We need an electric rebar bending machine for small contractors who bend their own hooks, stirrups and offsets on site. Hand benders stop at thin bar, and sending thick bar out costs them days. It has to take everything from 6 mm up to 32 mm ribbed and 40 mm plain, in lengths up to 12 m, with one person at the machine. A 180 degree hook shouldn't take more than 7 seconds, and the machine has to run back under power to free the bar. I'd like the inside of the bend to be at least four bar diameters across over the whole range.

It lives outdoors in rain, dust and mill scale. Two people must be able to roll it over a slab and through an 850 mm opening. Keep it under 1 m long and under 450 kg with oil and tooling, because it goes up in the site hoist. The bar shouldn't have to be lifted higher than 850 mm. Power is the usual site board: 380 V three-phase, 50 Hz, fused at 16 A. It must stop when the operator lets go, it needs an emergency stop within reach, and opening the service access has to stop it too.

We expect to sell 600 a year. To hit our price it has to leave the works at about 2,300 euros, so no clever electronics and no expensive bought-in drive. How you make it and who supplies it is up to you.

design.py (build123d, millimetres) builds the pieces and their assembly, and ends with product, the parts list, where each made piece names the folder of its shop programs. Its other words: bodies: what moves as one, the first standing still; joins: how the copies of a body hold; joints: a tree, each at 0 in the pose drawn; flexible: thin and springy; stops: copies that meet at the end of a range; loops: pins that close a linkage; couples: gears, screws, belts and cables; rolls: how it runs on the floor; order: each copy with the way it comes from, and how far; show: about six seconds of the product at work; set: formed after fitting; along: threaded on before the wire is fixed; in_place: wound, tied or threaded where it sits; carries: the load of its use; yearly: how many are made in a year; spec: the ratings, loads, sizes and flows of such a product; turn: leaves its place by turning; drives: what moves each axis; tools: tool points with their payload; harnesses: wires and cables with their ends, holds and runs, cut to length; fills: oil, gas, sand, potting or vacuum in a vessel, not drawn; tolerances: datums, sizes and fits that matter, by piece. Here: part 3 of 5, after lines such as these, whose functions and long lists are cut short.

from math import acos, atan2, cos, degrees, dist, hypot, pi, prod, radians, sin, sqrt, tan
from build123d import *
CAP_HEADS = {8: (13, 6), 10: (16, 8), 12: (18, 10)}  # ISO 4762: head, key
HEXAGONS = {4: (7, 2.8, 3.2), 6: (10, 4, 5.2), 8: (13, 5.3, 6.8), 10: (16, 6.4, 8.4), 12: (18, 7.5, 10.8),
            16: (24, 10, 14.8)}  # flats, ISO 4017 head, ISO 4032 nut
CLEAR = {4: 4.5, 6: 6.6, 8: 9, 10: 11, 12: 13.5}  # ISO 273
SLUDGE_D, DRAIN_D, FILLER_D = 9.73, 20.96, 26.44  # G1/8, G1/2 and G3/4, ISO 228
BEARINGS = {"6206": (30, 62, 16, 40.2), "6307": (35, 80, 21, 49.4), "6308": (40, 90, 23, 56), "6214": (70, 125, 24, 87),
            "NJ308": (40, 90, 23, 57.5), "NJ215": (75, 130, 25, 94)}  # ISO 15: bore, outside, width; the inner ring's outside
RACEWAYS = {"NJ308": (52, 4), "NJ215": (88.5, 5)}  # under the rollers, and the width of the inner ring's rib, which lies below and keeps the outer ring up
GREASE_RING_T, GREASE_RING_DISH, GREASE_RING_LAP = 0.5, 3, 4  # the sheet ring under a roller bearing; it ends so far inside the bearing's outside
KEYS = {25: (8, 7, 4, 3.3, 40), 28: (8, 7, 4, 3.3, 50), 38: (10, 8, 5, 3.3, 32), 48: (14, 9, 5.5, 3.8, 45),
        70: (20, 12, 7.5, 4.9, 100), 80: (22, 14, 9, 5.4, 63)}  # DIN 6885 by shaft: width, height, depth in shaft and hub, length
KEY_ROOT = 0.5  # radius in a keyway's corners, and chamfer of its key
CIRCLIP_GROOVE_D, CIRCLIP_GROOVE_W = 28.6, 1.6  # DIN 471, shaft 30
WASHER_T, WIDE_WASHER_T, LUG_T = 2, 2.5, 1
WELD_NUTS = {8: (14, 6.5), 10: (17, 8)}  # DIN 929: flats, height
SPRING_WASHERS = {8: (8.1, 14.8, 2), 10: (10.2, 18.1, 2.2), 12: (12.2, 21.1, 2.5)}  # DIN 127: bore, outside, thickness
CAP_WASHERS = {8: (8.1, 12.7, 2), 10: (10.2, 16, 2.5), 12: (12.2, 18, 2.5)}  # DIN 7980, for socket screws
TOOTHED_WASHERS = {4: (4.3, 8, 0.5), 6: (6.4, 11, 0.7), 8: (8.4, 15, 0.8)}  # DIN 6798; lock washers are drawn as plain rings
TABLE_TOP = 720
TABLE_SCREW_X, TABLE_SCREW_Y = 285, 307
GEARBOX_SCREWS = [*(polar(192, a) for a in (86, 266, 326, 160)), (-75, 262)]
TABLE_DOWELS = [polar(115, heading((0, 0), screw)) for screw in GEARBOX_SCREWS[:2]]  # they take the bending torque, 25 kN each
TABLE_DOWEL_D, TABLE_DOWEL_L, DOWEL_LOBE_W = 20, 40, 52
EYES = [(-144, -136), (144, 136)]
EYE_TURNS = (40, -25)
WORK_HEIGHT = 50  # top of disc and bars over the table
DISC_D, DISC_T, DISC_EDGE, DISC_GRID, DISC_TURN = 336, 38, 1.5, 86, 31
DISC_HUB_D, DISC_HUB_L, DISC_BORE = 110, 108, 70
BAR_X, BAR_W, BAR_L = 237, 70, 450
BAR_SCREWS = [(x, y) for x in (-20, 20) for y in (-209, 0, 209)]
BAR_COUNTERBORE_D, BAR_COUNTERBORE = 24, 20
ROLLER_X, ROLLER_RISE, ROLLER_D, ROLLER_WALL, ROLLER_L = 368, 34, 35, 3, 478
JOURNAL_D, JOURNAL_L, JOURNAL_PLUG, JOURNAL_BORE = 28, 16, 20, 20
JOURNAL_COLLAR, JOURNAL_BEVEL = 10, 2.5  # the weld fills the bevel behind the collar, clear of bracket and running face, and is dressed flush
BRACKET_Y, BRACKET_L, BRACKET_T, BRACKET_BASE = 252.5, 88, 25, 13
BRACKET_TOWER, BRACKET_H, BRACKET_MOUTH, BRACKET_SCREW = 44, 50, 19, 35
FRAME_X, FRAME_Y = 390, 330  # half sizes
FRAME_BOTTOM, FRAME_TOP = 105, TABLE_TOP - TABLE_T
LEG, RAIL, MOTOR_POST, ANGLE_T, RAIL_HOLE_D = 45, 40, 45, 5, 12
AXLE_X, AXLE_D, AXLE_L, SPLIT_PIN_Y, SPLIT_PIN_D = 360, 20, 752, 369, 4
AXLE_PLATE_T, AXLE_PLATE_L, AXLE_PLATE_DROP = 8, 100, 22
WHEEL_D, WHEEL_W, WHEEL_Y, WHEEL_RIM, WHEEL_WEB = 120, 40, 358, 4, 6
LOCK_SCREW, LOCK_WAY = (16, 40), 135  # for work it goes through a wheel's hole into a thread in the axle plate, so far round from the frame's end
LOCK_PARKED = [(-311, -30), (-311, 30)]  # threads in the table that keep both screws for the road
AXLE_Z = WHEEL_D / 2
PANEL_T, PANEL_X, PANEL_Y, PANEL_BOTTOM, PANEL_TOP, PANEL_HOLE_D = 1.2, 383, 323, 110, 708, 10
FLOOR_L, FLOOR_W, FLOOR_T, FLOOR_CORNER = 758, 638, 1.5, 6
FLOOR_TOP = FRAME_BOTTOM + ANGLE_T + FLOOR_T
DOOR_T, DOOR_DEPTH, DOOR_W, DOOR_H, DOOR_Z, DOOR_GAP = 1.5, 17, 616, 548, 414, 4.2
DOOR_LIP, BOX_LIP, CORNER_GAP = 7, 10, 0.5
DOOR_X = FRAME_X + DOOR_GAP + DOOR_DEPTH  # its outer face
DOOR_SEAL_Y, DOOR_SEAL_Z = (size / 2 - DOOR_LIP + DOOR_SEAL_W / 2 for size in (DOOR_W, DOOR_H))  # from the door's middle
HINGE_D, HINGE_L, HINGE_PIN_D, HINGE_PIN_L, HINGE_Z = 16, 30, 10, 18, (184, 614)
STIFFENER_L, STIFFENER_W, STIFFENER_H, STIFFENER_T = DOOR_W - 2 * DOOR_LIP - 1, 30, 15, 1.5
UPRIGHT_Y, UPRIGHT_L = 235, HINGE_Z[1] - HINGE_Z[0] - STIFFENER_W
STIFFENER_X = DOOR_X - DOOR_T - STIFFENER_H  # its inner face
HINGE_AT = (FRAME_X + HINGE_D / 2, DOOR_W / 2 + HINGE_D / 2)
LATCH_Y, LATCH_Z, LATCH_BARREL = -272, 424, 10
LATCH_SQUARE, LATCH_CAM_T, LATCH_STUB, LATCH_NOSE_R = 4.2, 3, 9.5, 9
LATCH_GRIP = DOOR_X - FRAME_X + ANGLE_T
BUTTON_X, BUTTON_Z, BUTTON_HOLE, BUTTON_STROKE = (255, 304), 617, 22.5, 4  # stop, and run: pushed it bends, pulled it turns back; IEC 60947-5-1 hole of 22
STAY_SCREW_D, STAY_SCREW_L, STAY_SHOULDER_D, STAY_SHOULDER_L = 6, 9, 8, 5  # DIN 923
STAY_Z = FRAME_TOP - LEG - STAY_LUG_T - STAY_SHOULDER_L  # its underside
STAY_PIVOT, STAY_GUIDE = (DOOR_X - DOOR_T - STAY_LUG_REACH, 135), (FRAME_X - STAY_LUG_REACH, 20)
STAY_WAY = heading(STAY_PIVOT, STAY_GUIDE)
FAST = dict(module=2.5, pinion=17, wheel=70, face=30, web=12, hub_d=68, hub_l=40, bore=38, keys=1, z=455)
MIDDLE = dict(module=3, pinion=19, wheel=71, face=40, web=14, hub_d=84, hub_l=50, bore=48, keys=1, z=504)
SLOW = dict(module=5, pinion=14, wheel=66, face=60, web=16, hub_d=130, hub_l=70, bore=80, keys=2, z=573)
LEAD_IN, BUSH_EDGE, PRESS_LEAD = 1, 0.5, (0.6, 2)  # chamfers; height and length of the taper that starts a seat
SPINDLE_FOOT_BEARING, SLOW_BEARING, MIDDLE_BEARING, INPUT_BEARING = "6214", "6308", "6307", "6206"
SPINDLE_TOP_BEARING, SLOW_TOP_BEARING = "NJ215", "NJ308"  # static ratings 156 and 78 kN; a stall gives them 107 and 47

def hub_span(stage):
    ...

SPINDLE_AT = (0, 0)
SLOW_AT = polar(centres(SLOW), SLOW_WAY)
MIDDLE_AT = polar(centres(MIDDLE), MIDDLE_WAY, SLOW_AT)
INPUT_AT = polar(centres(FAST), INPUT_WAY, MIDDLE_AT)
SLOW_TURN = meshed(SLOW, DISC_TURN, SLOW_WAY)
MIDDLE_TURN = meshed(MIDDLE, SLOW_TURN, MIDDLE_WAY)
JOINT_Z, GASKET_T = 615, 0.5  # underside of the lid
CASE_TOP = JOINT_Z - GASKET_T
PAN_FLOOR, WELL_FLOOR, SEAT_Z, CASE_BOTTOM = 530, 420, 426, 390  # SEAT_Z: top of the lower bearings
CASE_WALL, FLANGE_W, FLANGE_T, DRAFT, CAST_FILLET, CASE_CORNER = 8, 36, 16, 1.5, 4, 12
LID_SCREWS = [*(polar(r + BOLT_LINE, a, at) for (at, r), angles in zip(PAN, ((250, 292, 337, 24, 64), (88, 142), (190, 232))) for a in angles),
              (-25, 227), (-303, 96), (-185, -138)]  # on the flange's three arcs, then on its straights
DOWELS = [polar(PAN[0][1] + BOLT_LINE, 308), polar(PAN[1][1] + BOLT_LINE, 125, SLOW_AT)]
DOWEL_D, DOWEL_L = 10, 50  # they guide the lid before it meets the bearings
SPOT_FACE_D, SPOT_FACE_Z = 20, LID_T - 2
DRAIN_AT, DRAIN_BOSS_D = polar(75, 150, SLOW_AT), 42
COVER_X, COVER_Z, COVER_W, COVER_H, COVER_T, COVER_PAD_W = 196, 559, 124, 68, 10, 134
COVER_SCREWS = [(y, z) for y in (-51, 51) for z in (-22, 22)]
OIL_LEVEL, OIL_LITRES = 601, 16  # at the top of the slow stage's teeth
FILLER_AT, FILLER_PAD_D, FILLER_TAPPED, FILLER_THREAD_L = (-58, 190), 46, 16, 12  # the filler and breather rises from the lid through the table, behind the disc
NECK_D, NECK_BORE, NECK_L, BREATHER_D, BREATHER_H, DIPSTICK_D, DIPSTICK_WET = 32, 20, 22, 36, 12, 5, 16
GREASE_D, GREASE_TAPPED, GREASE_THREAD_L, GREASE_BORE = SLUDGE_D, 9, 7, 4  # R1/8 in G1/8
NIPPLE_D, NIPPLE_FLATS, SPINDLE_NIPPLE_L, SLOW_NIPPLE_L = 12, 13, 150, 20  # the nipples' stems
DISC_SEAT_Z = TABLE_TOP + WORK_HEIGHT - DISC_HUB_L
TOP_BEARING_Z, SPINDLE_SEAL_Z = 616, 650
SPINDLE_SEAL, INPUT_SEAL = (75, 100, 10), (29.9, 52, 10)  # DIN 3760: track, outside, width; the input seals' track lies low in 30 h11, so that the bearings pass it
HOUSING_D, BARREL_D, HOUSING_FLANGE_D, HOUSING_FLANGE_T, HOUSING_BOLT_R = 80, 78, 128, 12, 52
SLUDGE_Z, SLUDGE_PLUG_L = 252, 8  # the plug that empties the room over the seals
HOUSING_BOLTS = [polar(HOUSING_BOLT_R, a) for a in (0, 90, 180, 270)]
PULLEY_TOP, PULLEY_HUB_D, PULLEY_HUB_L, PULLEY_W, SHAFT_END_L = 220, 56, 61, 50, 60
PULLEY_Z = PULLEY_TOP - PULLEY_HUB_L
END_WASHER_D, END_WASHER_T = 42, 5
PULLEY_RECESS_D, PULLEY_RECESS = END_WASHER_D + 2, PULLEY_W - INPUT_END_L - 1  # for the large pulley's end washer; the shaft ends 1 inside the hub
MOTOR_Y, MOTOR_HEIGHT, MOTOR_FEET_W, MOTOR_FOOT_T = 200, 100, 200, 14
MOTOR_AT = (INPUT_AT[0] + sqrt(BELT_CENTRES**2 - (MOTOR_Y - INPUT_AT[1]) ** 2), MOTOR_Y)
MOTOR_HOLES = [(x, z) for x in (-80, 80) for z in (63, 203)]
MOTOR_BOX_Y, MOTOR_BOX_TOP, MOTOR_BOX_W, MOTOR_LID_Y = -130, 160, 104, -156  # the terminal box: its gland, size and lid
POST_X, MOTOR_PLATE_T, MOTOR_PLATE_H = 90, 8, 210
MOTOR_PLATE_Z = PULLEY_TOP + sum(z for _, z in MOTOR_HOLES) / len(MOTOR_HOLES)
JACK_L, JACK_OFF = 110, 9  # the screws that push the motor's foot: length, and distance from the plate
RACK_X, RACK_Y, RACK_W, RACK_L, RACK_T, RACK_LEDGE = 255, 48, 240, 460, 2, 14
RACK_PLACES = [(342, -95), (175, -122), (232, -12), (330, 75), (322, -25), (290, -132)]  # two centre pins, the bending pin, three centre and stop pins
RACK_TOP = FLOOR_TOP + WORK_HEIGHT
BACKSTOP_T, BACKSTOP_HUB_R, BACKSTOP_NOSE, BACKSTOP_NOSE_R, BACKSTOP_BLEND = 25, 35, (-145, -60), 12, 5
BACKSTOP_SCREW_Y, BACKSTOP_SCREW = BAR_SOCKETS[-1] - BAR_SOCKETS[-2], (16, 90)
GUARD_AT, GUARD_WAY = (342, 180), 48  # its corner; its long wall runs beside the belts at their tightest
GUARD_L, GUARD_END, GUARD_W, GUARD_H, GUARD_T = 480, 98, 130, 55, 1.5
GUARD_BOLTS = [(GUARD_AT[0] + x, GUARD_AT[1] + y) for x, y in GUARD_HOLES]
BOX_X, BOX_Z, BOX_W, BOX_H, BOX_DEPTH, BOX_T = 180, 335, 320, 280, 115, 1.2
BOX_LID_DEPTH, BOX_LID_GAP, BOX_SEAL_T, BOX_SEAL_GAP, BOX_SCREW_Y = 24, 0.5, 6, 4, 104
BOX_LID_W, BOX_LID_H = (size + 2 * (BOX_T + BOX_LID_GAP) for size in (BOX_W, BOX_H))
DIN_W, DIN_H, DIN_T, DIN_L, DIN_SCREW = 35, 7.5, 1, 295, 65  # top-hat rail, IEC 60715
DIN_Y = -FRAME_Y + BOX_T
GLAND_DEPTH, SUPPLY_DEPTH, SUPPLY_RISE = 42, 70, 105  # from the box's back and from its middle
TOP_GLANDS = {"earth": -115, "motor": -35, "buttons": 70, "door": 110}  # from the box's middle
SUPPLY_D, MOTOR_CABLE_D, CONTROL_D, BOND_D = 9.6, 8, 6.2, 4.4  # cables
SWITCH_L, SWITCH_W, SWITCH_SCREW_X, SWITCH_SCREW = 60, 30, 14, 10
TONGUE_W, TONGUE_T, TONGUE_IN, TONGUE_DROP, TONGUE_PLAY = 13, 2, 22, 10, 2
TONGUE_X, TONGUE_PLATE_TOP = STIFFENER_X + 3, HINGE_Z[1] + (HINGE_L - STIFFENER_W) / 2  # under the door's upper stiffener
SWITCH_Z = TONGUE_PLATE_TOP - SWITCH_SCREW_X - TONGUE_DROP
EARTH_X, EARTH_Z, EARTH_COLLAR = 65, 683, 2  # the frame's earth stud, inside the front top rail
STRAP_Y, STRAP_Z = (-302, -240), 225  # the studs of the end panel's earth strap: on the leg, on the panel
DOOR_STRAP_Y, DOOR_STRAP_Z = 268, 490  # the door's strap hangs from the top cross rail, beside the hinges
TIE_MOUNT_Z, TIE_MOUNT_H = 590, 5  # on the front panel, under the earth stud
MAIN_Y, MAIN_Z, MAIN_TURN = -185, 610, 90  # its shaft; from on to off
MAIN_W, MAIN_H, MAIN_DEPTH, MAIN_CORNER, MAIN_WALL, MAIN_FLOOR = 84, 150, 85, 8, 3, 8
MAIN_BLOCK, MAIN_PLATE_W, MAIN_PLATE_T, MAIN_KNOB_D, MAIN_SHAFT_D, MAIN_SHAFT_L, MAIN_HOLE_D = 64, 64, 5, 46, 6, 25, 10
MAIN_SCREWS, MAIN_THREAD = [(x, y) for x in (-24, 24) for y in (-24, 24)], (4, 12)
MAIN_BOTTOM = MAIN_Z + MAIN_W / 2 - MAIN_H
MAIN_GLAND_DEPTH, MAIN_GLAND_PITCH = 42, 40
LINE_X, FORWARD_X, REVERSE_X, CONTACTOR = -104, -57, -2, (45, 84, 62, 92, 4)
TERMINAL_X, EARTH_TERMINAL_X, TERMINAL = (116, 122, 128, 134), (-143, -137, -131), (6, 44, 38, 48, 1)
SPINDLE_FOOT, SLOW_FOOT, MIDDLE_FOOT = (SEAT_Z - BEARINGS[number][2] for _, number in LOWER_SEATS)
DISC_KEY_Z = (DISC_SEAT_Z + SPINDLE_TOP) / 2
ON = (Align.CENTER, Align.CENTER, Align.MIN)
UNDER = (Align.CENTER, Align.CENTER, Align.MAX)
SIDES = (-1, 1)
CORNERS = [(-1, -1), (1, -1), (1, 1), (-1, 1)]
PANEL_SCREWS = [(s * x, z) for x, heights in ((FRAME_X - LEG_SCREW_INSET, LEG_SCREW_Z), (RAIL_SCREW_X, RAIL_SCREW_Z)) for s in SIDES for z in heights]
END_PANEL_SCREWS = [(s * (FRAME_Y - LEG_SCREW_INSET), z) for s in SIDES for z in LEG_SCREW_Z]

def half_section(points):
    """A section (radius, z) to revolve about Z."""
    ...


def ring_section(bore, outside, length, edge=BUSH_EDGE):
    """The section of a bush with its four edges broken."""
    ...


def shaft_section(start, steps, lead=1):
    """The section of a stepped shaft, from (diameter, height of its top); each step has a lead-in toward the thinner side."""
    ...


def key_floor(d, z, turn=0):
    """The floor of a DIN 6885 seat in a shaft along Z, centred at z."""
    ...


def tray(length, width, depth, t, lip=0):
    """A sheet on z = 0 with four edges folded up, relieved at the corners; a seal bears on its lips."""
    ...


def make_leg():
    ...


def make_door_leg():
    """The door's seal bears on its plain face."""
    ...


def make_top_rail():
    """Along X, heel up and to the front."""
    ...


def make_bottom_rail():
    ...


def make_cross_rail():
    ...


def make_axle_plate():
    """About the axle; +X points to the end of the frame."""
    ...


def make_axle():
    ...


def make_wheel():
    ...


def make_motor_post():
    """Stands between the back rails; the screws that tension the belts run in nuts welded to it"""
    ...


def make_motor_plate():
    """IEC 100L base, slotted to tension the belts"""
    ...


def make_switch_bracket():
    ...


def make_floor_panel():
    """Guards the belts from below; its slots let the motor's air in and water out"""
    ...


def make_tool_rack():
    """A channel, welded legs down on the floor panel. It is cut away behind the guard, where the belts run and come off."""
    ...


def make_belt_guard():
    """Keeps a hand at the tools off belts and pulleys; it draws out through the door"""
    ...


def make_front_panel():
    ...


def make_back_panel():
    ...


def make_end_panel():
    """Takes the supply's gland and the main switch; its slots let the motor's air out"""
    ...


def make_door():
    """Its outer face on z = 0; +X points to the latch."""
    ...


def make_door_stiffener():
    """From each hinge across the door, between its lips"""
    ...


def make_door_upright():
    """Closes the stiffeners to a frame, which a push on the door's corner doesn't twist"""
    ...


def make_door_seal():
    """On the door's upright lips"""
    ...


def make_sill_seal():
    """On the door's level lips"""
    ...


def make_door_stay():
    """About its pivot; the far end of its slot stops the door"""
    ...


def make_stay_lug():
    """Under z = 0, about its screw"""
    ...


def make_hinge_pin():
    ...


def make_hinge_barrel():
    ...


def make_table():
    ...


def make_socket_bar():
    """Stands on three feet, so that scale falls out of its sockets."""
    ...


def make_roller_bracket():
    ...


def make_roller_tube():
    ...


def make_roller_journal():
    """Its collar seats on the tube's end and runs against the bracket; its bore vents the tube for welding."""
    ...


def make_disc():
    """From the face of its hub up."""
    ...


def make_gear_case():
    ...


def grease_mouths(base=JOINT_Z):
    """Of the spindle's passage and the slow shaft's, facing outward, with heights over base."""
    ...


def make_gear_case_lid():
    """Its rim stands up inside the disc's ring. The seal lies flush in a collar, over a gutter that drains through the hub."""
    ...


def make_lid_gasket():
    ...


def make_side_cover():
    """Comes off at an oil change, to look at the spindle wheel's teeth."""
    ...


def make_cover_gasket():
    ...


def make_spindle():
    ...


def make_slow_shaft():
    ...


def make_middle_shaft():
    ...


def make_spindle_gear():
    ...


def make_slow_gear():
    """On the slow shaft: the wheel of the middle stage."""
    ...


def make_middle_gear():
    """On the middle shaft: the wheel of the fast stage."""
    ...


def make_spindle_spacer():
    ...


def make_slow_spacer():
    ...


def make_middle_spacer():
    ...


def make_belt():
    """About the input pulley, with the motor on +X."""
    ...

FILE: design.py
# ---------------------------------------------------------------- electrical box

def make_electrical_box():
    """Its back on z = 0; X runs along the rail and Y downward. Its corners are welded shut before coating, and are drawn as folded"""
    with BuildPart() as box:
        add(tray(BOX_W, BOX_H, BOX_DEPTH, BOX_T, BOX_LIP))
        with Locations(Plane.XZ.offset(BOX_H / 2)), Locations(*[(x, GLAND_DEPTH) for x in TOP_GLANDS.values()]):
            Hole(16.5 / 2, 2 * BOX_T)
        with Locations(Plane.YZ.offset(-BOX_W / 2)), Locations((-SUPPLY_RISE, SUPPLY_DEPTH)):
            Hole(20.5 / 2, 2 * BOX_T)
        with Locations(Plane.XZ), Locations((0, BOX_SCREW_Y)):  # for clinch nuts M4
            Hole(5.4 / 2)
        with GridLocations(2 * DIN_SCREW, 0, 2, 1):
            Hole(CLEAR[4] / 2)
    return box.part


def make_box_lid():
    with BuildPart() as lid:
        add(tray(BOX_LID_W, BOX_LID_H, BOX_LID_DEPTH, BOX_T))
        with Locations(Plane.XZ), Locations((0, BOX_DEPTH + BOX_SEAL_GAP + BOX_T - BOX_SCREW_Y)):
            Hole(CLEAR[4] / 2)
    return lid.part


def make_box_seal():
    with BuildPart() as seal:
        with BuildSketch():
            RectangleRounded(BOX_W - 2 * BOX_T, BOX_H - 2 * BOX_T, 2)
            RectangleRounded(BOX_W - 2 * BOX_LIP, BOX_H - 2 * BOX_LIP, 2, mode=Mode.SUBTRACT)
        extrude(amount=BOX_SEAL_T)
    return seal.part


def make_din_rail():
    with BuildPart() as rail:
        with BuildSketch(Plane.YZ):
            Rectangle(27, DIN_H, align=(Align.CENTER, Align.MIN))
            with Locations((0, DIN_H)):
                Rectangle(DIN_W, DIN_T, align=(Align.CENTER, Align.MAX))
                Rectangle(25, DIN_H - DIN_T, align=(Align.CENTER, Align.MAX), mode=Mode.SUBTRACT)
        extrude(amount=DIN_L / 2, both=True)
        with GridLocations(2 * DIN_SCREW, 0, 2, 1):
            Hole(CLEAR[4] / 2)
    return rail.part


def make_rail_device(width, height, shoulder, depth, screws=0, handle=None):
    """A device that clips on the top-hat rail: terminals in its shoulders, a raised front; z = 0 under the rail."""
    with BuildPart() as device:
        with BuildSketch(Plane.YZ):
            with Locations((0, 3)):
                Rectangle(height, shoulder - 3, align=(Align.CENTER, Align.MIN))
                Rectangle(height / 2, depth - 3, align=(Align.CENTER, Align.MIN))
            Rectangle(DIN_W - 1, DIN_H, align=(Align.CENTER, Align.MIN), mode=Mode.SUBTRACT)
            with Locations((0, DIN_H)):
                Rectangle(DIN_W, DIN_T, align=(Align.CENTER, Align.MAX), mode=Mode.SUBTRACT)
        extrude(amount=width / 2, both=True)
        if screws:
            with Locations((0, 0, shoulder)), GridLocations(width / screws, 0.75 * height, screws, 2):
                Hole(min(3, width / 3), 4)
        if handle:
            with Locations((0, 0, depth)):
                Box(*handle, align=ON)
    return device.part


# ---------------------------------------------------------------- bought parts

def hexagon(flats, height):
    """A hexagon on z = 0 with its corners turned off."""
    with BuildPart() as prism:
        with BuildSketch():
            RegularPolygon(flats / 2, 6, major_radius=False)
        extrude(amount=height)
        revolve(shaft_section(0, [(1.16 * flats, height)], min(0.085 * flats, height / 4)), Axis.Z, mode=Mode.INTERSECT)
    return prism.part


def shank(d, length):
    return half_section([(0, -length), (d / 2 - 0.5, -length), (d / 2, 0.5 - length), (d / 2, 0), (0, 0)])


def make_cap_screw(d, length):
    head, key = CAP_HEADS[d]
    with BuildPart() as screw:
        Cylinder(head / 2, d, align=ON)
        chamfer(screw.edges().sort_by(Axis.Z)[-1], d / 10)
        revolve(shank(d, length), Axis.Z)
        with BuildSketch(Plane.XY.offset(d)):
            RegularPolygon(key / 2, 6, major_radius=False)
        extrude(amount=-0.55 * d, mode=Mode.SUBTRACT)
    return screw.part


def make_bolt(d, length):
    with BuildPart() as bolt:
        add(hexagon(*HEXAGONS[d][:2]))
        revolve(shank(d, length), Axis.Z)
    return bolt.part


def make_pan_screw(length):
    """ISO 7045 M4."""
    with BuildPart() as screw:
        Cylinder(8 / 2, 3.1, align=ON)
        fillet(screw.edges().sort_by(Axis.Z)[-1], 1.7)
        revolve(shank(4, length), Axis.Z)
        with Locations((0, 0, 3.1)), PolarLocations(0, 2, angular_range=180):
            Box(4.2, 1, 1.8, align=UNDER, mode=Mode.SUBTRACT)
    return screw.part


def make_stay_screw():
    """DIN 923; z = 0 where its shoulder seats."""
    with BuildPart() as screw:
        revolve(shank(STAY_SCREW_D, STAY_SCREW_L), Axis.Z)
        Cylinder(STAY_SHOULDER_D / 2, STAY_SHOULDER_L, align=ON)
        with Locations((0, 0, STAY_SHOULDER_L + 3.1)):
            Cylinder(13 / 2, 3.1, align=UNDER)
            Box(13, 1.6, 1.6, align=UNDER, mode=Mode.SUBTRACT)
    return screw.part


def make_nut(d, flats=None, height=None):
    with BuildPart() as nut:
        add(hexagon(flats or HEXAGONS[d][0], height or HEXAGONS[d][2]))
        Hole(d / 2)
    return nut.part


def make_washer(bore, outside, t):
    with BuildPart() as washer:
        Cylinder(outside / 2, t, align=ON)
        Hole(bore / 2)
    return washer.part


def make_clinch_nut():
    with BuildPart() as nut:
        revolve(half_section([(2, -0.9), (2.7, -0.9), (2.7, 0), (3.95, 0), (3.95, 2), (2, 2)]), Axis.Z)
    return nut.part


def make_dowel(d, length):
    with BuildPart() as dowel:
        revolve(shaft_section(0, [(d, length)], d / 10), Axis.Z)
    return dowel.part


def make_split_pin():
    """Along X through the axle, its legs spread."""
    with BuildPart() as pin:
        Cylinder(3.7 / 2, AXLE_D + 2, rotation=(0, 90, 0))
        with Locations((-AXLE_D / 2 - 3.4, 0)):
            Torus(2.5, 1.2)
        with Locations((AXLE_D / 2 + 0.2, 0)), PolarLocations(0, 2, -50, 200):
            Box(12, 1.6, 3, align=(Align.MIN, Align.CENTER, Align.CENTER))
    return pin.part


def make_eye_bolt():
    with BuildPart() as eye:
        Cone(13, 9, 8, align=ON)
        with Locations((0, 0, 24)):
            Torus(18.5, 4.5, rotation=(90, 0, 0))
        revolve(shank(12, 30), Axis.Z)
    return eye.part


def make_key(d):
    """DIN 6885 A, as it lies on +X of its shaft."""
    with BuildPart() as key:
        extrude(key_floor(d, 0), KEYS[d][1])
        chamfer(key.faces().filter_by(Axis.X).edges(), KEY_ROOT)
    return key.part


def make_inner_ring(number):
    bore, _, width, shoulder = BEARINGS[number]
    raceway, rib = RACEWAYS.get(number, (shoulder, width))
    with BuildPart() as ring:
        add([make_washer(bore, raceway, width), make_washer(bore, shoulder, rib)])
        chamfer(ring.edges().filter_by(GeomType.CIRCLE).group_by(SortBy.RADIUS)[0], LEAD_IN)
    return ring.part


def make_outer_ring(number):
    _, outside, width, shoulder = BEARINGS[number]
    with BuildPart() as ring:
        revolve(ring_section(shoulder + 0.1, outside, width, 0.3), Axis.Z)
        if number in RACEWAYS:  # its rollers, as one band
            raceway, rib = (size + 0.1 for size in RACEWAYS[number])
            with Locations((0, 0, rib)):
                add(make_washer(raceway, outside, width - 2 * rib))
    return ring.part


def make_grease_ring(number):
    """Clamped under a roller bearing's inner ring, at z = 0; its edge runs at the outer ring and keeps the grease in."""
    bore, outside, _, shoulder = BEARINGS[number]
    a, b, t, low = shoulder / 2, outside / 2 - GREASE_RING_LAP, GREASE_RING_T, -GREASE_RING_DISH
    with BuildPart() as ring:
        revolve(half_section([(bore / 2 + 0.05, -t), (a - t, -t), (a - t, low), (b, low), (b, -0.1), (b - t, -0.1), (b - t, low + t), (a, low + t), (a, 0),
                              (bore / 2 + 0.05, 0)]), Axis.Z)
    return ring.part


def make_lip_seal(bore, outside, width):
    a, b = bore / 2, outside / 2
    with BuildPart() as seal:
        revolve(half_section([(a + 1, 0), (b, 0), (b, width), (b - 2, width), (b - 2, 2), (a + 3, 2), (a + 3, width - 2), (a, width - 2), (a, width - 4)]), Axis.Z)
    return seal.part


def make_circlip():
    with BuildPart() as clip:  # DIN 471, 30 x 1.5
        add(make_washer(CIRCLIP_GROOVE_D, 36, 1.5))
        Box(20, 4, 4, align=(Align.MIN, Align.CENTER, Align.CENTER), mode=Mode.SUBTRACT)
    return clip.part


def make_drain_plug():
    with BuildPart() as plug:
        add(hexagon(27, 9))
        revolve(shank(DRAIN_D, 11), Axis.Z)
    return plug.part


def make_sludge_plug():
    """DIN 906, without its taper"""
    with BuildPart() as plug:
        revolve(shank(SLUDGE_D, SLUDGE_PLUG_L), Axis.Z)
        with BuildSketch():
            RegularPolygon(5 / 2, 6, major_radius=False)
        extrude(amount=-4, mode=Mode.SUBTRACT)
    return plug.part


def make_grease_nipple(length):
    """A DIN 71412 head on a long stem, without the taper of its thread and its ball valve"""
    with BuildPart() as nipple:
        revolve(shank(GREASE_D, GREASE_THREAD_L), Axis.Z)
        Cylinder(NIPPLE_D / 2, length, align=ON)
        with Locations(hanging((0, 0), length)):
            add(hexagon(NIPPLE_FLATS, 8))
        revolve(half_section([(r, length + z) for r, z in ((0, 0), (3.5, 0), (2.4, 2), (2.4, 3.5), (3.25, 5), (3.25, 6), (2, 8), (0, 8))]), Axis.Z)
        Hole(1)
    return nipple.part


def make_filler_neck():
    """G3/4, male below and female above."""
    with BuildPart() as neck:
        revolve(shank(FILLER_D, FILLER_THREAD_L), Axis.Z)
        Cylinder(NECK_D / 2, NECK_L, align=ON)
        with Locations(hanging((0, 0), NECK_L)):
            add(hexagon(NECK_D + 4, 10))
        with Locations((0, 0, NECK_L)):
            CounterBoreHole(NECK_BORE / 2, FILLER_D / 2, FILLER_TAPPED)
    return neck.part


def make_breather_cap():
    """With a dipstick, grooved at the oil's level; the air leaves by cross holes in its head."""
    level = OIL_LEVEL - FRAME_TOP - NECK_L
    with BuildPart() as cap:
        Cylinder(BREATHER_D / 2, BREATHER_H, align=ON)
        fillet(cap.edges().sort_by(Axis.Z)[-1], 3)
        with PolarLocations(BREATHER_D / 2 + 1, 12, 15):
            Hole(2.5)
        revolve(shank(FILLER_D, FILLER_THREAD_L), Axis.Z)
        revolve(shank(DIPSTICK_D, DIPSTICK_WET - level), Axis.Z)
        with Locations((0, 0, level)):
            Torus(DIPSTICK_D / 2, 0.5, mode=Mode.SUBTRACT)
        with Locations((0, 0, 4)):
            Cylinder(3 / 2, BREATHER_D, rotation=(0, 90, 0), mode=Mode.SUBTRACT)
        with Locations((0, 0, 6)), PolarLocations(6, 2):
            Cylinder(4 / 2, FILLER_THREAD_L + 6, align=UNDER, mode=Mode.SUBTRACT)
    return cap.part


def make_gland(d, cable):
    """Its thread points to -Z; drawn shut on the cable."""
    with BuildPart() as gland:
        add(hexagon(d + 4, 4))
        revolve(shaft_section(0, [(d, 7), (d + 4, 24)], 2), Axis.Z)
        revolve(shank(d, 8), Axis.Z)
        Hole(cable / 2)
    return gland.part


def make_earth_stud():
    with BuildPart() as stud:
        revolve(shaft_section(0, [(13, EARTH_COLLAR), (6, 16)], 0.5), Axis.Z)
    return stud.part


def make_tie_mount():
    """Its tie runs along X."""
    with BuildPart() as mount:
        Box(19, 19, 1.5, align=ON)
        Box(6, 9, TIE_MOUNT_H, align=ON)
        with Locations((0, 0, 1.5)):
            Box(6, 5, 2, align=ON, mode=Mode.SUBTRACT)
    return mount.part


def make_button_body():
    """22 device: z = 0 on the panel's face."""
    with BuildPart() as body:
        revolve(half_section([(0, -16), (11, -16), (11, 0), (15, 0), (15, 8), (14, 9), (14, 11), (15, 12), (15, 22), (14, 24), (10, 24), (10, 8), (0, 8)]), Axis.Z)
        with BuildSketch(Plane.XY.offset(24)), PolarLocations(15.5, 16):  # flutes of the front ring
            Circle(1.2)
        extrude(amount=-14, mode=Mode.SUBTRACT)
    return body.part


def make_button_cap():
    """A mushroom head with a sunk middle."""
    with BuildPart() as cap:
        with BuildSketch(Plane.XZ):
            with BuildLine():
                Polyline((9, 40), (8.5, 39.5), (0, 39.5), (0, 8 + BUTTON_STROKE), (9.9, 8 + BUTTON_STROKE), (9.9, 29), (18, 30), (20, 32), (20, 37))
                RadiusArc((20, 37), (9, 40), -40)
            make_face()
        revolve(axis=Axis.Z)
    return cap.part


def make_contact_block():
    """With the collar that screws on the button behind the panel"""
    with BuildPart() as block:
        Cylinder(29 / 2, 16, align=ON)
        Hole(22 / 2)
        with Locations((0, 0, 16)):
            Box(30, 40, 28, align=ON)
    return block.part


def make_latch_body():
    """z = 0 on the door's face."""
    with BuildPart() as body:
        Cone(7, 5, 2, align=ON)
        Cylinder(LATCH_BARREL / 2, LATCH_GRIP, align=UNDER)
        Hole(6.1 / 2)
    return body.part


def make_latch_handle():
    with BuildPart() as handle:
        revolve(half_section([(0, -LATCH_GRIP), (3, -LATCH_GRIP), (3, 2), (4.5, 2), (3, 7), (0, 7)]), Axis.Z)
        with Locations((0, 0, 17)):
            Torus(10.5, 1.8, rotation=(90, 0, 0))
        with Locations((0, 0, -LATCH_GRIP)):
            Box(LATCH_SQUARE, LATCH_SQUARE, LATCH_CAM_T, align=UNDER)
            Cylinder(4 / 2, LATCH_STUB, align=UNDER)
    return handle.part


def make_latch_cam():
    """Cranked, with a conical nose that rides up behind the leg and draws the door onto its seals"""
    with BuildPart() as cam:
        with BuildSketch(Plane.XZ):
            Polygon((0, 0), (9, 0), (9, 5), (22, 5), (22, 8), (6, 8), (6, 3), (0, 3), align=None)
        extrude(amount=7, both=True)
        Cylinder(7, LATCH_CAM_T, align=ON)
        Box(LATCH_SQUARE, LATCH_SQUARE, LATCH_CAM_T, align=ON, mode=Mode.SUBTRACT)
        with Locations((22, 0, LATCH_CAM_T)):
            Cone(2, LATCH_NOSE_R, LATCH_CAM_T, align=UNDER)
            Cylinder(LATCH_NOSE_R, 5, align=ON)
    return cam.part


def main_switch_outline(inset=0):
    """About the switch's shaft."""
    with BuildSketch() as outline, Locations((0, (MAIN_W - MAIN_H) / 2)):
        RectangleRounded(MAIN_W - 2 * inset, MAIN_H - 2 * inset, MAIN_CORNER - inset)
    return outline.sketch


def make_main_switch():
    """Housing and contact block: z = 0 on the panel's inner face, the terminals and both cable entries toward -Y"""
    bottom = MAIN_BOTTOM - MAIN_Z
    with BuildPart() as switch:
        extrude(main_switch_outline(), MAIN_DEPTH)
        with BuildSketch(Plane.XY.offset(MAIN_WALL)):
            add(main_switch_outline(MAIN_WALL))
            with Locations((0, bottom)):
                Rectangle(MAIN_W, 2 * MAIN_FLOOR, mode=Mode.SUBTRACT)
        extrude(amount=MAIN_DEPTH, mode=Mode.SUBTRACT)
        Box(MAIN_BLOCK, MAIN_BLOCK, MAIN_DEPTH - MAIN_WALL, align=ON)
        with Locations(Plane.XZ.offset(-bottom)), Locations((0, MAIN_GLAND_DEPTH)), GridLocations(MAIN_GLAND_PITCH, 0, 2, 1):
            Hole(20 / 2, MAIN_FLOOR)
        with Locations(hanging((0, 0), 0)):
            Hole((MAIN_SHAFT_D + 0.1) / 2, MAIN_SHAFT_L)
            with Locations(*MAIN_SCREWS):
                Hole(MAIN_THREAD[0] / 2, MAIN_THREAD[1])
    return switch.part


def make_main_switch_cover():
    with BuildPart() as cover:
        extrude(main_switch_outline(), MAIN_WALL)
        fillet(cover.edges().group_by(Axis.Z)[-1], 2)
    return cover.part


def make_main_switch_plate():
    """With a collar round the knob"""
    with BuildPart() as plate:
        with BuildSketch():
            RectangleRounded(MAIN_PLATE_W, MAIN_PLATE_W, 4)
        extrude(amount=MAIN_PLATE_T)
        revolve(ring_section(MAIN_KNOB_D + 1, MAIN_KNOB_D + 8, 12), Axis.Z)
        Hole((MAIN_SHAFT_D + 0.1) / 2)
        with Locations(*MAIN_SCREWS):
            Hole(CLEAR[4] / 2)
    return plate.part


def make_main_switch_handle():
    """Upright for on; z = 0 on its plate"""
    with BuildPart() as handle:
        with BuildSketch():
            SlotOverall(MAIN_KNOB_D - 2, 14, rotation=90)
        extrude(amount=28, taper=3)
        fillet(handle.edges().group_by(Axis.Z)[-1], 2)
        Cylinder(MAIN_KNOB_D / 2, 10, align=ON)
        Cylinder(MAIN_SHAFT_D / 2, MAIN_SHAFT_L, align=UNDER)
        with Locations(Plane.YZ), Locations((10, 18)):  # for a padlock
            Hole(8 / 2)
    return handle.part


def make_door_switch():
    """Tongue switch, ISO 14119 type 2: z = 0 on its bracket, the slot toward -X"""
    with BuildPart() as switch:
        Box(SWITCH_L, SWITCH_W, SWITCH_W, align=(Align.MIN, Align.CENTER, Align.MIN))
        with Locations(*[(SWITCH_SCREW_X, s * SWITCH_SCREW) for s in SIDES]):
            Hole(4.3 / 2)
        with Locations((0, 0, SWITCH_W / 2)):
            Box(*(size + 2 * TONGUE_PLAY for size in (2 * TONGUE_IN, TONGUE_T, TONGUE_W)), mode=Mode.SUBTRACT)
    return switch.part


def make_switch_tongue():
    """An angle: z = 0 on its bracket, between its two screws"""
    with BuildPart() as tongue:
        with BuildSketch():
            RectangleRounded(SWITCH_W, 2 * TONGUE_DROP + TONGUE_T, 3)
        extrude(amount=TONGUE_T)
        with GridLocations(2 * SWITCH_SCREW, 0, 2, 1):
            Hole(CLEAR[4] / 2)
        with BuildSketch(Plane.XZ.offset(TONGUE_DROP)) as blade:
            Rectangle(TONGUE_W, TONGUE_X - INSIDE_X + TONGUE_IN, align=(Align.CENTER, Align.MIN))
            chamfer(blade.vertices().group_by(Axis.Y)[-1], 2)
            with Locations((0, TONGUE_X - INSIDE_X + TONGUE_IN - 7)):  # the window that turns the switch's cam
                Rectangle(7, 7, mode=Mode.SUBTRACT)
        extrude(amount=TONGUE_T / 2, both=True)
    return tongue.part


# ---------------------------------------------------------------- places

def at(point, z, turn=0):
    """Upright at a point of the plan."""
    return Location((*point, z), turn)


def facing(way, x, y, z):
    """With the piece's Z along a level way and its Y up."""
    return Plane((x, y, z), x_dir=(-way[1], way[0], 0), z_dir=way).location


def hanging(point, z):
    """Upside down at a point of the plan."""
    return Location((*point, z), (180, 0, 0))


def on_top(washer):
    """From the seat of a washer to its face."""
    return Location((0, 0, washer[2]))


def on_backstop(x):
    """On the axis of the backstop's screw, as it lies in the rack."""
    return BACKSTOP_PLACE * facing(LEFT, x, BACKSTOP_SCREW_Y, BACKSTOP_T / 2)


def in_box(x, y=DIN_Y):
    """Facing out of the electrical box, x from its middle."""
    return Location((BOX_X + x, y, BOX_Z), (-90, 0, 0))


def on_studs(rise):
    """On each earth stud, so far from its foot."""
    return [facing(*stud) * Location((0, 0, rise)) for stud in EARTH_STUDS]


def box_gland(name, rise=0):
    """A point on the axis of a gland in the box's top."""
    return (BOX_X + TOP_GLANDS[name], GLAND_DEPTH - FRAME_Y, BOX_TOP + rise)


LEFT, RIGHT, FRONT, BACK, UP, DOWN = (-1, 0, 0), (1, 0, 0), (0, -1, 0), (0, 1, 0), (0, 0, 1), (0, 0, -1)
PANEL_FACE, END_FACE = FRAME_Y + PANEL_T, FRAME_X + PANEL_T
INSIDE_X, INSIDE_Y = FRAME_X - ANGLE_T, FRAME_Y - ANGLE_T
ROLLER_Z = TABLE_TOP + ROLLER_RISE
MOTOR_BASE_Y = MOTOR_Y + MOTOR_HEIGHT
HUB_ENDS = [(INPUT_AT, PULLEY_Z + PULLEY_RECESS), (MOTOR_AT, PULLEY_Z)]
BACKSTOP_PLACE = at(RACK_PLACES[-1], RACK_TOP)
COVER_FACE = COVER_X + GASKET_T + COVER_T
MAIN_FACE = -END_FACE - MAIN_PLATE_T

EARTH_STUDS = [(BACK, EARTH_X, -INSIDE_Y, EARTH_Z), *((RIGHT, -x, y, STRAP_Z) for x, y in zip((INSIDE_X, FRAME_X), STRAP_Y)),
               (LEFT, INSIDE_X, DOOR_STRAP_Y, EARTH_Z), (LEFT, DOOR_X - DOOR_T, DOOR_STRAP_Y, DOOR_STRAP_Z)]
SWITCH_Y = LEG - FRAME_Y
TONGUE_Y = SWITCH_Y + SWITCH_W / 2
BUTTONS = {name: (FRONT, x, -PANEL_FACE, BUTTON_Z) for name, x in zip(("Stop", "Run"), BUTTON_X)}
MOTOR_GLAND = (MOTOR_AT[0], MOTOR_Y + MOTOR_BOX_Y, PULLEY_TOP + MOTOR_BOX_TOP)
BOX_TOP, BOX_LEFT, BOX_LID_Y = BOX_Z + BOX_H / 2, BOX_X - BOX_W / 2, BOX_DEPTH + BOX_SEAL_GAP - FRAME_Y

# Where lock washers sit, each under a head or a nut
PANEL_SEATS = [*(facing((0, s, 0), x, s * PANEL_FACE, z) for s in SIDES for x, z in PANEL_SCREWS), *(facing(LEFT, -END_FACE, y, z) for y, z in END_PANEL_SCREWS)]
TABLE_SEATS = [hanging((i * TABLE_SCREW_X, j * TABLE_SCREW_Y), FRAME_TOP - ANGLE_T) for i, j in CORNERS]
BAR_SEATS = [hanging((s * BAR_X + x, y), FRAME_TOP) for s in SIDES for x, y in BAR_SCREWS]
BRACKET_SEATS = [at((i * ROLLER_X + s * BRACKET_SCREW, j * BRACKET_Y), TABLE_TOP + BRACKET_BASE) for i, j in CORNERS for s in SIDES]
GEARBOX_SEATS = [at(point, TABLE_TOP + WIDE_WASHER_T) for point in GEARBOX_SCREWS]
COVER_SEATS = [facing(RIGHT, COVER_FACE, y, COVER_Z + z) for y, z in COVER_SCREWS]
SWITCH_SEATS = [facing(BACK, INSIDE_X - SWITCH_SCREW_X, SWITCH_Y + SWITCH_W, SWITCH_Z + s * SWITCH_SCREW) for s in SIDES]
TONGUE_SEATS = [facing(LEFT, TONGUE_X - TONGUE_T, TONGUE_Y + s * SWITCH_SCREW, SWITCH_Z + TONGUE_DROP) for s in SIDES]
GUARD_SEATS = [at(point, RACK_TOP + GUARD_T) for point in GUARD_BOLTS]
LID_SEATS = [at(point, JOINT_Z + SPOT_FACE_Z) for point in LID_SCREWS]
HOUSING_SEATS = [hanging((INPUT_AT[0] + x, INPUT_AT[1] + y), CASE_BOTTOM - GASKET_T - HOUSING_FLANGE_T) for x, y in HOUSING_BOLTS]
END_SEATS = [hanging(point, z - END_WASHER_T) for point, z in HUB_ENDS]
MOTOR_SEATS = [facing(FRONT, MOTOR_AT[0] + x, MOTOR_BASE_Y - MOTOR_FOOT_T - WASHER_T, PULLEY_TOP + z) for x, z in MOTOR_HOLES]
BOX_SEATS = [place((BOX_X, BOX_SCREW_Y - FRAME_Y), BOX_Z + s * BOX_LID_H / 2) for place, s in ((hanging, -1), (at, 1))]
DIN_SEATS = [in_box(s * DIN_SCREW, DIN_Y + DIN_T) for s in SIDES]


if __name__ == "__main__":
    leg, top_rail, bottom_rail, cross_rail, axle_plate = make_leg(), make_top_rail(), make_bottom_rail(), make_cross_rail(), make_axle_plate()
    axle, wheel, split_pin, hinge_pin, hinge_barrel = make_axle(), make_wheel(), make_split_pin(), make_hinge_pin(), make_hinge_barrel()
    socket_bar, bracket, roller_tube, roller_journal, belt = make_socket_bar(), make_roller_bracket(), make_roller_tube(), make_roller_journal(), make_belt()
    screw_8, screw_10, bar_screw, gearbox_screw = make_cap_screw(8, 25), make_cap_screw(10, 30), make_cap_screw(12, 55), make_cap_screw(12, 40)
    panel_bolt, cover_bolt, bolt_10, motor_bolt, jack_screw = make_bolt(8, 16), make_bolt(8, 25), make_bolt(10, 25), make_bolt(10, 40), make_bolt(10, JACK_L)
    nut_4, nut_10, nut_12, pan_screw, washer_10 = make_nut(4), make_nut(10), make_nut(12), make_pan_screw(8), make_washer(10.5, 20, WASHER_T)
    terminal, contactor, eye_bolt = make_rail_device(*TERMINAL), make_rail_device(*CONTACTOR), make_eye_bolt()
    stay_lug, stay_screw, supply_gland, door_leg, weld_nut = make_stay_lug(), make_stay_screw(), make_gland(20, SUPPLY_D), make_door_leg(), make_nut(8, *WELD_NUTS[8])

    assembly = Compound(children=[
        *[at((-FRAME_X, s * FRAME_Y), FRAME_BOTTOM, turn) * leg for s, turn in zip(SIDES, (0, -90))],  # Leg
        Location((FRAME_X, -FRAME_Y, FRAME_TOP), (0, 180, 0)) * door_leg,  # Door leg-1
        at((FRAME_X, FRAME_Y), FRAME_BOTTOM, 180) * door_leg,  # Door leg-2
        *[at((0, s * FRAME_Y), FRAME_TOP, 90 + 90 * s) * top_rail for s in SIDES],  # Top rail
        *[at((0, s * FRAME_Y), FRAME_BOTTOM, 90 + 90 * s) * bottom_rail for s in SIDES],  # Bottom rail
        *[Location((i * FRAME_X, 0, FRAME_TOP if j > 0 else FRAME_BOTTOM), (90 + 90 * j, 0, 90 * i)) * cross_rail for i, j in CORNERS],  # Cross rail
        *[facing((0, -i, 0), i * AXLE_X, j * (FRAME_Y - AXLE_PLATE_T / 2), AXLE_Z) * axle_plate for i, j in CORNERS],  # Axle plate
        at((POST_X, INSIDE_Y), FRAME_BOTTOM + ANGLE_T, 180) * make_motor_post(),  # Motor post-1
        facing(FRONT, POST_X, MOTOR_BASE_Y + MOTOR_PLATE_T, MOTOR_PLATE_Z) * make_motor_plate(),  # Motor plate-1
        facing(FRONT, INSIDE_X, SWITCH_Y, SWITCH_Z) * make_switch_bracket(),  # Switch bracket-1
        facing(RIGHT, TONGUE_X, TONGUE_Y, TONGUE_PLATE_TOP) * Rot(Z=90) * make_switch_bracket(),  # Switch bracket-2
        at(SPINDLE_AT, FLOOR_TOP - FLOOR_T) * make_floor_panel(),  # Floor panel-1
        Location((RACK_X, RACK_Y, RACK_TOP), (0, 180, 0)) * make_tool_rack(),  # Tool rack-1
        at(GUARD_AT, RACK_TOP + GUARD_H) * make_belt_guard(),  # Belt guard-1
        *[hanging(point, RACK_TOP - RACK_T) * weld_nut for point in GUARD_BOLTS],  # Rack nut
        *[seat * make_washer(*TOOTHED_WASHERS[8]) for seat in GUARD_SEATS],  # Guard toothed washer
        *[seat * on_top(TOOTHED_WASHERS[8]) * panel_bolt for seat in GUARD_SEATS],  # Guard bolt
        *[facing(FRONT, s * AXLE_X, 0, AXLE_Z) * axle for s in SIDES],  # Axle
        *[facing((0, j, 0), i * AXLE_X, j * WHEEL_Y, AXLE_Z) * wheel for i, j in CORNERS],  # Wheel
        *[facing((0, -j, 0), i * AXLE_X, j * (SPLIT_PIN_Y - SPLIT_PIN_D / 2), AXLE_Z) * make_washer(21, 37, 3) for i, j in CORNERS],  # Axle washer
        *[facing(FRONT, i * AXLE_X, j * SPLIT_PIN_Y, AXLE_Z) * split_pin for i, j in CORNERS],  # Split pin

        facing(FRONT, 0, -FRAME_Y, PANEL_BOTTOM) * make_front_panel(),  # Front panel-1
        facing(BACK, 0, FRAME_Y, PANEL_BOTTOM) * make_back_panel(),  # Back panel-1
        facing(LEFT, -FRAME_X, 0, PANEL_BOTTOM) * make_end_panel(),  # End panel-1
        *[seat * hanging((0, 0), -PANEL_T - ANGLE_T) * weld_nut for seat in PANEL_SEATS],  # Weld nut
        *[seat * make_washer(*TOOTHED_WASHERS[8]) for seat in PANEL_SEATS],  # Panel toothed washer
        *[seat * on_top(TOOTHED_WASHERS[8]) * panel_bolt for seat in PANEL_SEATS],  # Panel bolt
        facing(LEFT, DOOR_X, 0, DOOR_Z) * make_door(),  # Door-1
        *[facing(LEFT, STIFFENER_X + STIFFENER_H / 2, 0, z + HINGE_L / 2) * make_door_stiffener() for z in HINGE_Z],  # Door stiffener
        *[facing(LEFT, STIFFENER_X + STIFFENER_H / 2, s * UPRIGHT_Y, DOOR_Z) * Rot(Z=90) * make_door_upright() for s in SIDES],  # Door upright
        *[at(HINGE_AT, z - HINGE_L) * hinge_pin for z in HINGE_Z],  # Hinge pin
        *[at(HINGE_AT, z) * hinge_barrel for z in HINGE_Z],  # Hinge barrel
        *[facing(LEFT, FRAME_X + DOOR_GAP, s * DOOR_SEAL_Y, DOOR_Z) * make_door_seal() for s in SIDES],  # Door seal
        *[facing(LEFT, FRAME_X + DOOR_GAP, 0, DOOR_Z + s * DOOR_SEAL_Z) * make_sill_seal() for s in SIDES],  # Sill seal
        at(STAY_PIVOT, STAY_Z, STAY_WAY) * make_door_stay(),  # Door stay-1
        at(STAY_PIVOT, STAY_Z) * stay_lug,  # Stay lug-1
        hanging(STAY_GUIDE, STAY_Z + STAY_SHOULDER_L) * stay_lug,  # Stay lug-2
        at(STAY_PIVOT, STAY_Z) * stay_screw,  # Stay screw-1
        hanging(STAY_GUIDE, STAY_Z + STAY_SHOULDER_L) * stay_screw,  # Stay screw-2
        facing(RIGHT, DOOR_X, LATCH_Y, LATCH_Z) * make_latch_body(),  # Latch body-1
        facing(RIGHT, DOOR_X, LATCH_Y, LATCH_Z) * make_latch_handle(),  # Latch handle-1
        facing(LEFT, DOOR_X - DOOR_T, LATCH_Y, LATCH_Z) * make_nut(LATCH_BARREL, height=5),  # Latch nut-1
        facing(LEFT, INSIDE_X, LATCH_Y, LATCH_Z) * make_latch_cam(),  # Latch cam-1
        facing(LEFT, INSIDE_X - LATCH_CAM_T, LATCH_Y, LATCH_Z) * make_nut(4, height=5),  # Cam nut-1

        at(SPINDLE_AT, FRAME_TOP) * make_table(),  # Table-1
        *[at((i * TABLE_SCREW_X, j * TABLE_SCREW_Y), TABLE_TOP) * make_washer(10.5, 30, WIDE_WASHER_T) for i, j in CORNERS],  # Table washer
        *[at((i * TABLE_SCREW_X, j * TABLE_SCREW_Y), TABLE_TOP + WIDE_WASHER_T) * screw_10 for i, j in CORNERS],  # Table screw
        *[seat * make_washer(*SPRING_WASHERS[10]) for seat in TABLE_SEATS],  # Table lock washer
        *[seat * on_top(SPRING_WASHERS[10]) * nut_10 for seat in TABLE_SEATS],  # Table nut
        *[at((s * BAR_X, 0), TABLE_TOP) * socket_bar for s in SIDES],  # Socket bar
        *[at((s * BAR_X + x, y), TABLE_TOP + WORK_HEIGHT - BAR_COUNTERBORE) * bar_screw for s in SIDES for x, y in BAR_SCREWS],  # Bar screw
        *[seat * make_washer(*SPRING_WASHERS[12]) for seat in BAR_SEATS],  # Bar lock washer
        *[seat * on_top(SPRING_WASHERS[12]) * nut_12 for seat in BAR_SEATS],  # Bar nut
        *[at((i * ROLLER_X, j * BRACKET_Y), TABLE_TOP) * bracket for i, j in CORNERS],  # Roller bracket
        *[seat * make_washer(*CAP_WASHERS[8]) for seat in BRACKET_SEATS],  # Bracket lock washer
        *[seat * on_top(CAP_WASHERS[8]) * screw_8 for seat in BRACKET_SEATS],  # Bracket screw
        *[facing(FRONT, s * ROLLER_X, 0, ROLLER_Z) * roller_tube for s in SIDES],  # Roller tube
        *[facing((0, j, 0), i * ROLLER_X, j * (ROLLER_L / 2 - JOURNAL_COLLAR - JOURNAL_PLUG), ROLLER_Z) * roller_journal for i, j in CORNERS],  # Roller journal
        *[at(point, TABLE_TOP) * make_washer(13, 30, WIDE_WASHER_T) for point in GEARBOX_SCREWS],  # Gearbox washer
        *[seat * make_washer(*CAP_WASHERS[12]) for seat in GEARBOX_SEATS],  # Gearbox lock washer
        *[seat * on_top(CAP_WASHERS[12]) * gearbox_screw for seat in GEARBOX_SEATS],  # Gearbox screw
        *[at(point, TABLE_TOP - TABLE_DOWEL_L) * make_dowel(TABLE_DOWEL_D, TABLE_DOWEL_L) for point in TABLE_DOWELS],  # Table dowel
        *[at(point, TABLE_TOP, turn) * eye_bolt for point, turn in zip(EYES, EYE_TURNS)],  # Eye bolt
        *[at(point, TABLE_TOP) * make_bolt(*LOCK_SCREW) for point in LOCK_PARKED],  # Wheel lock screw
        at(SPINDLE_AT, DISC_SEAT_Z, DISC_TURN) * make_disc(),  # Disc-1

        at(SPINDLE_AT, CASE_TOP) * make_gear_case(),  # Gear case-1
        at(SPINDLE_AT, CASE_TOP) * make_lid_gasket(),  # Lid gasket-1
        at(SPINDLE_AT, JOINT_Z) * make_gear_case_lid(),  # Gear case lid-1
        *[at(point, CASE_TOP - FLANGE_T) * make_dowel(DOWEL_D, DOWEL_L) for point in DOWELS],  # Dowel
        *[seat * make_washer(*CAP_WASHERS[10]) for seat in LID_SEATS],  # Lid lock washer
        *[seat * on_top(CAP_WASHERS[10]) * screw_10 for seat in LID_SEATS],  # Lid screw
        facing(RIGHT, COVER_X, 0, COVER_Z) * make_cover_gasket(),  # Cover gasket-1
        facing(RIGHT, COVER_X + GASKET_T, 0, COVER_Z) * make_side_cover(),  # Side cover-1
        *[seat * make_washer(*SPRING_WASHERS[8]) for seat in COVER_SEATS],  # Cover lock washer
        *[seat * on_top(SPRING_WASHERS[8]) * cover_bolt for seat in COVER_SEATS],  # Cover bolt
        at(FILLER_AT, FRAME_TOP) * make_filler_neck(),  # Filler neck-1
        at(FILLER_AT, FRAME_TOP + NECK_L) * make_breather_cap(),  # Breather cap-1
        grease_mouths(0)[0] * make_grease_nipple(SPINDLE_NIPPLE_L),  # Spindle grease nipple-1
        grease_mouths(0)[1] * make_grease_nipple(SLOW_NIPPLE_L),  # Slow grease nipple-1
        hanging(DRAIN_AT, CASE_BOTTOM) * make_drain_plug(),  # Drain plug-1
        facing(RIGHT, INPUT_AT[0] + BARREL_D / 2, INPUT_AT[1], SLUDGE_Z) * make_sludge_plug(),  # Sludge plug-1

        at(SPINDLE_AT, SPINDLE_FOOT, DISC_TURN) * make_spindle(),  # Spindle-1
        at(SPINDLE_AT, SLOW["z"], DISC_TURN) * make_spindle_gear(),  # Spindle gear-1
        *[at(SPINDLE_AT, SLOW["z"], DISC_TURN + turn) * make_key(SLOW["bore"]) for turn in (0, 180)],  # Spindle key
        *[at(SPINDLE_AT, DISC_KEY_Z, DISC_TURN + turn) * make_key(DISC_BORE) for turn in (0, 180)],  # Disc key
        at(SPINDLE_AT, hub_span(SLOW)[1]) * make_spindle_spacer(),  # Spindle spacer-1
        at(SPINDLE_AT, TOP_BEARING_Z) * make_grease_ring(SPINDLE_TOP_BEARING),  # Spindle grease ring-1
        at(SPINDLE_AT, TOP_BEARING_Z) * make_inner_ring(SPINDLE_TOP_BEARING),  # Top bearing inner-1
        at(SPINDLE_AT, TOP_BEARING_Z) * make_outer_ring(SPINDLE_TOP_BEARING),  # Top bearing outer-1
        at(SPINDLE_AT, SPINDLE_FOOT) * make_inner_ring(SPINDLE_FOOT_BEARING),  # Foot bearing inner-1
        at(SPINDLE_AT, SPINDLE_FOOT) * make_outer_ring(SPINDLE_FOOT_BEARING),  # Foot bearing outer-1
        hanging(SPINDLE_AT, SPINDLE_SEAL_Z + SPINDLE_SEAL[2]) * make_lip_seal(*SPINDLE_SEAL),  # Spindle seal-1

        at(SLOW_AT, SLOW_FOOT, SLOW_TURN) * make_slow_shaft(),  # Slow shaft-1
        at(SLOW_AT, MIDDLE["z"], SLOW_TURN) * make_slow_gear(),  # Slow gear-1
        at(SLOW_AT, MIDDLE["z"], SLOW_TURN) * make_key(MIDDLE["bore"]),  # Slow key-1
        at(SLOW_AT, SEAT_Z) * make_slow_spacer(),  # Slow spacer-1
        at(SLOW_AT, SLOW_FOOT) * make_inner_ring(SLOW_BEARING),  # Slow bearing inner-1
        at(SLOW_AT, SLOW_FOOT) * make_outer_ring(SLOW_BEARING),  # Slow bearing outer-1
        at(SLOW_AT, JOINT_Z) * make_grease_ring(SLOW_TOP_BEARING),  # Slow grease ring-1
        at(SLOW_AT, JOINT_Z) * make_inner_ring(SLOW_TOP_BEARING),  # Slow top bearing inner-1
        at(SLOW_AT, JOINT_Z) * make_outer_ring(SLOW_TOP_BEARING),  # Slow top bearing outer-1

        at(MIDDLE_AT, MIDDLE_FOOT, MIDDLE_TURN) * make_middle_shaft(),  # Middle shaft-1
        at(MIDDLE_AT, FAST["z"], MIDDLE_TURN) * make_middle_gear(),  # Middle gear-1
        at(MIDDLE_AT, FAST["z"], MIDDLE_TURN) * make_key(FAST["bore"]),  # Middle key-1
        at(MIDDLE_AT, SEAT_Z) * make_middle_spacer(),  # Middle spacer-1
        at(MIDDLE_AT, MIDDLE_FOOT) * make_inner_ring(MIDDLE_BEARING),  # Middle bearing inner-1
        at(MIDDLE_AT, MIDDLE_FOOT) * make_outer_ring(MIDDLE_BEARING),  # Middle bearing outer-1
        at(MIDDLE_AT, JOINT_Z) * make_inner_ring(MIDDLE_BEARING),  # Middle top bearing inner-1
        at(MIDDLE_AT, JOINT_Z) * make_outer_ring(MIDDLE_BEARING),  # Middle top bearing outer-1
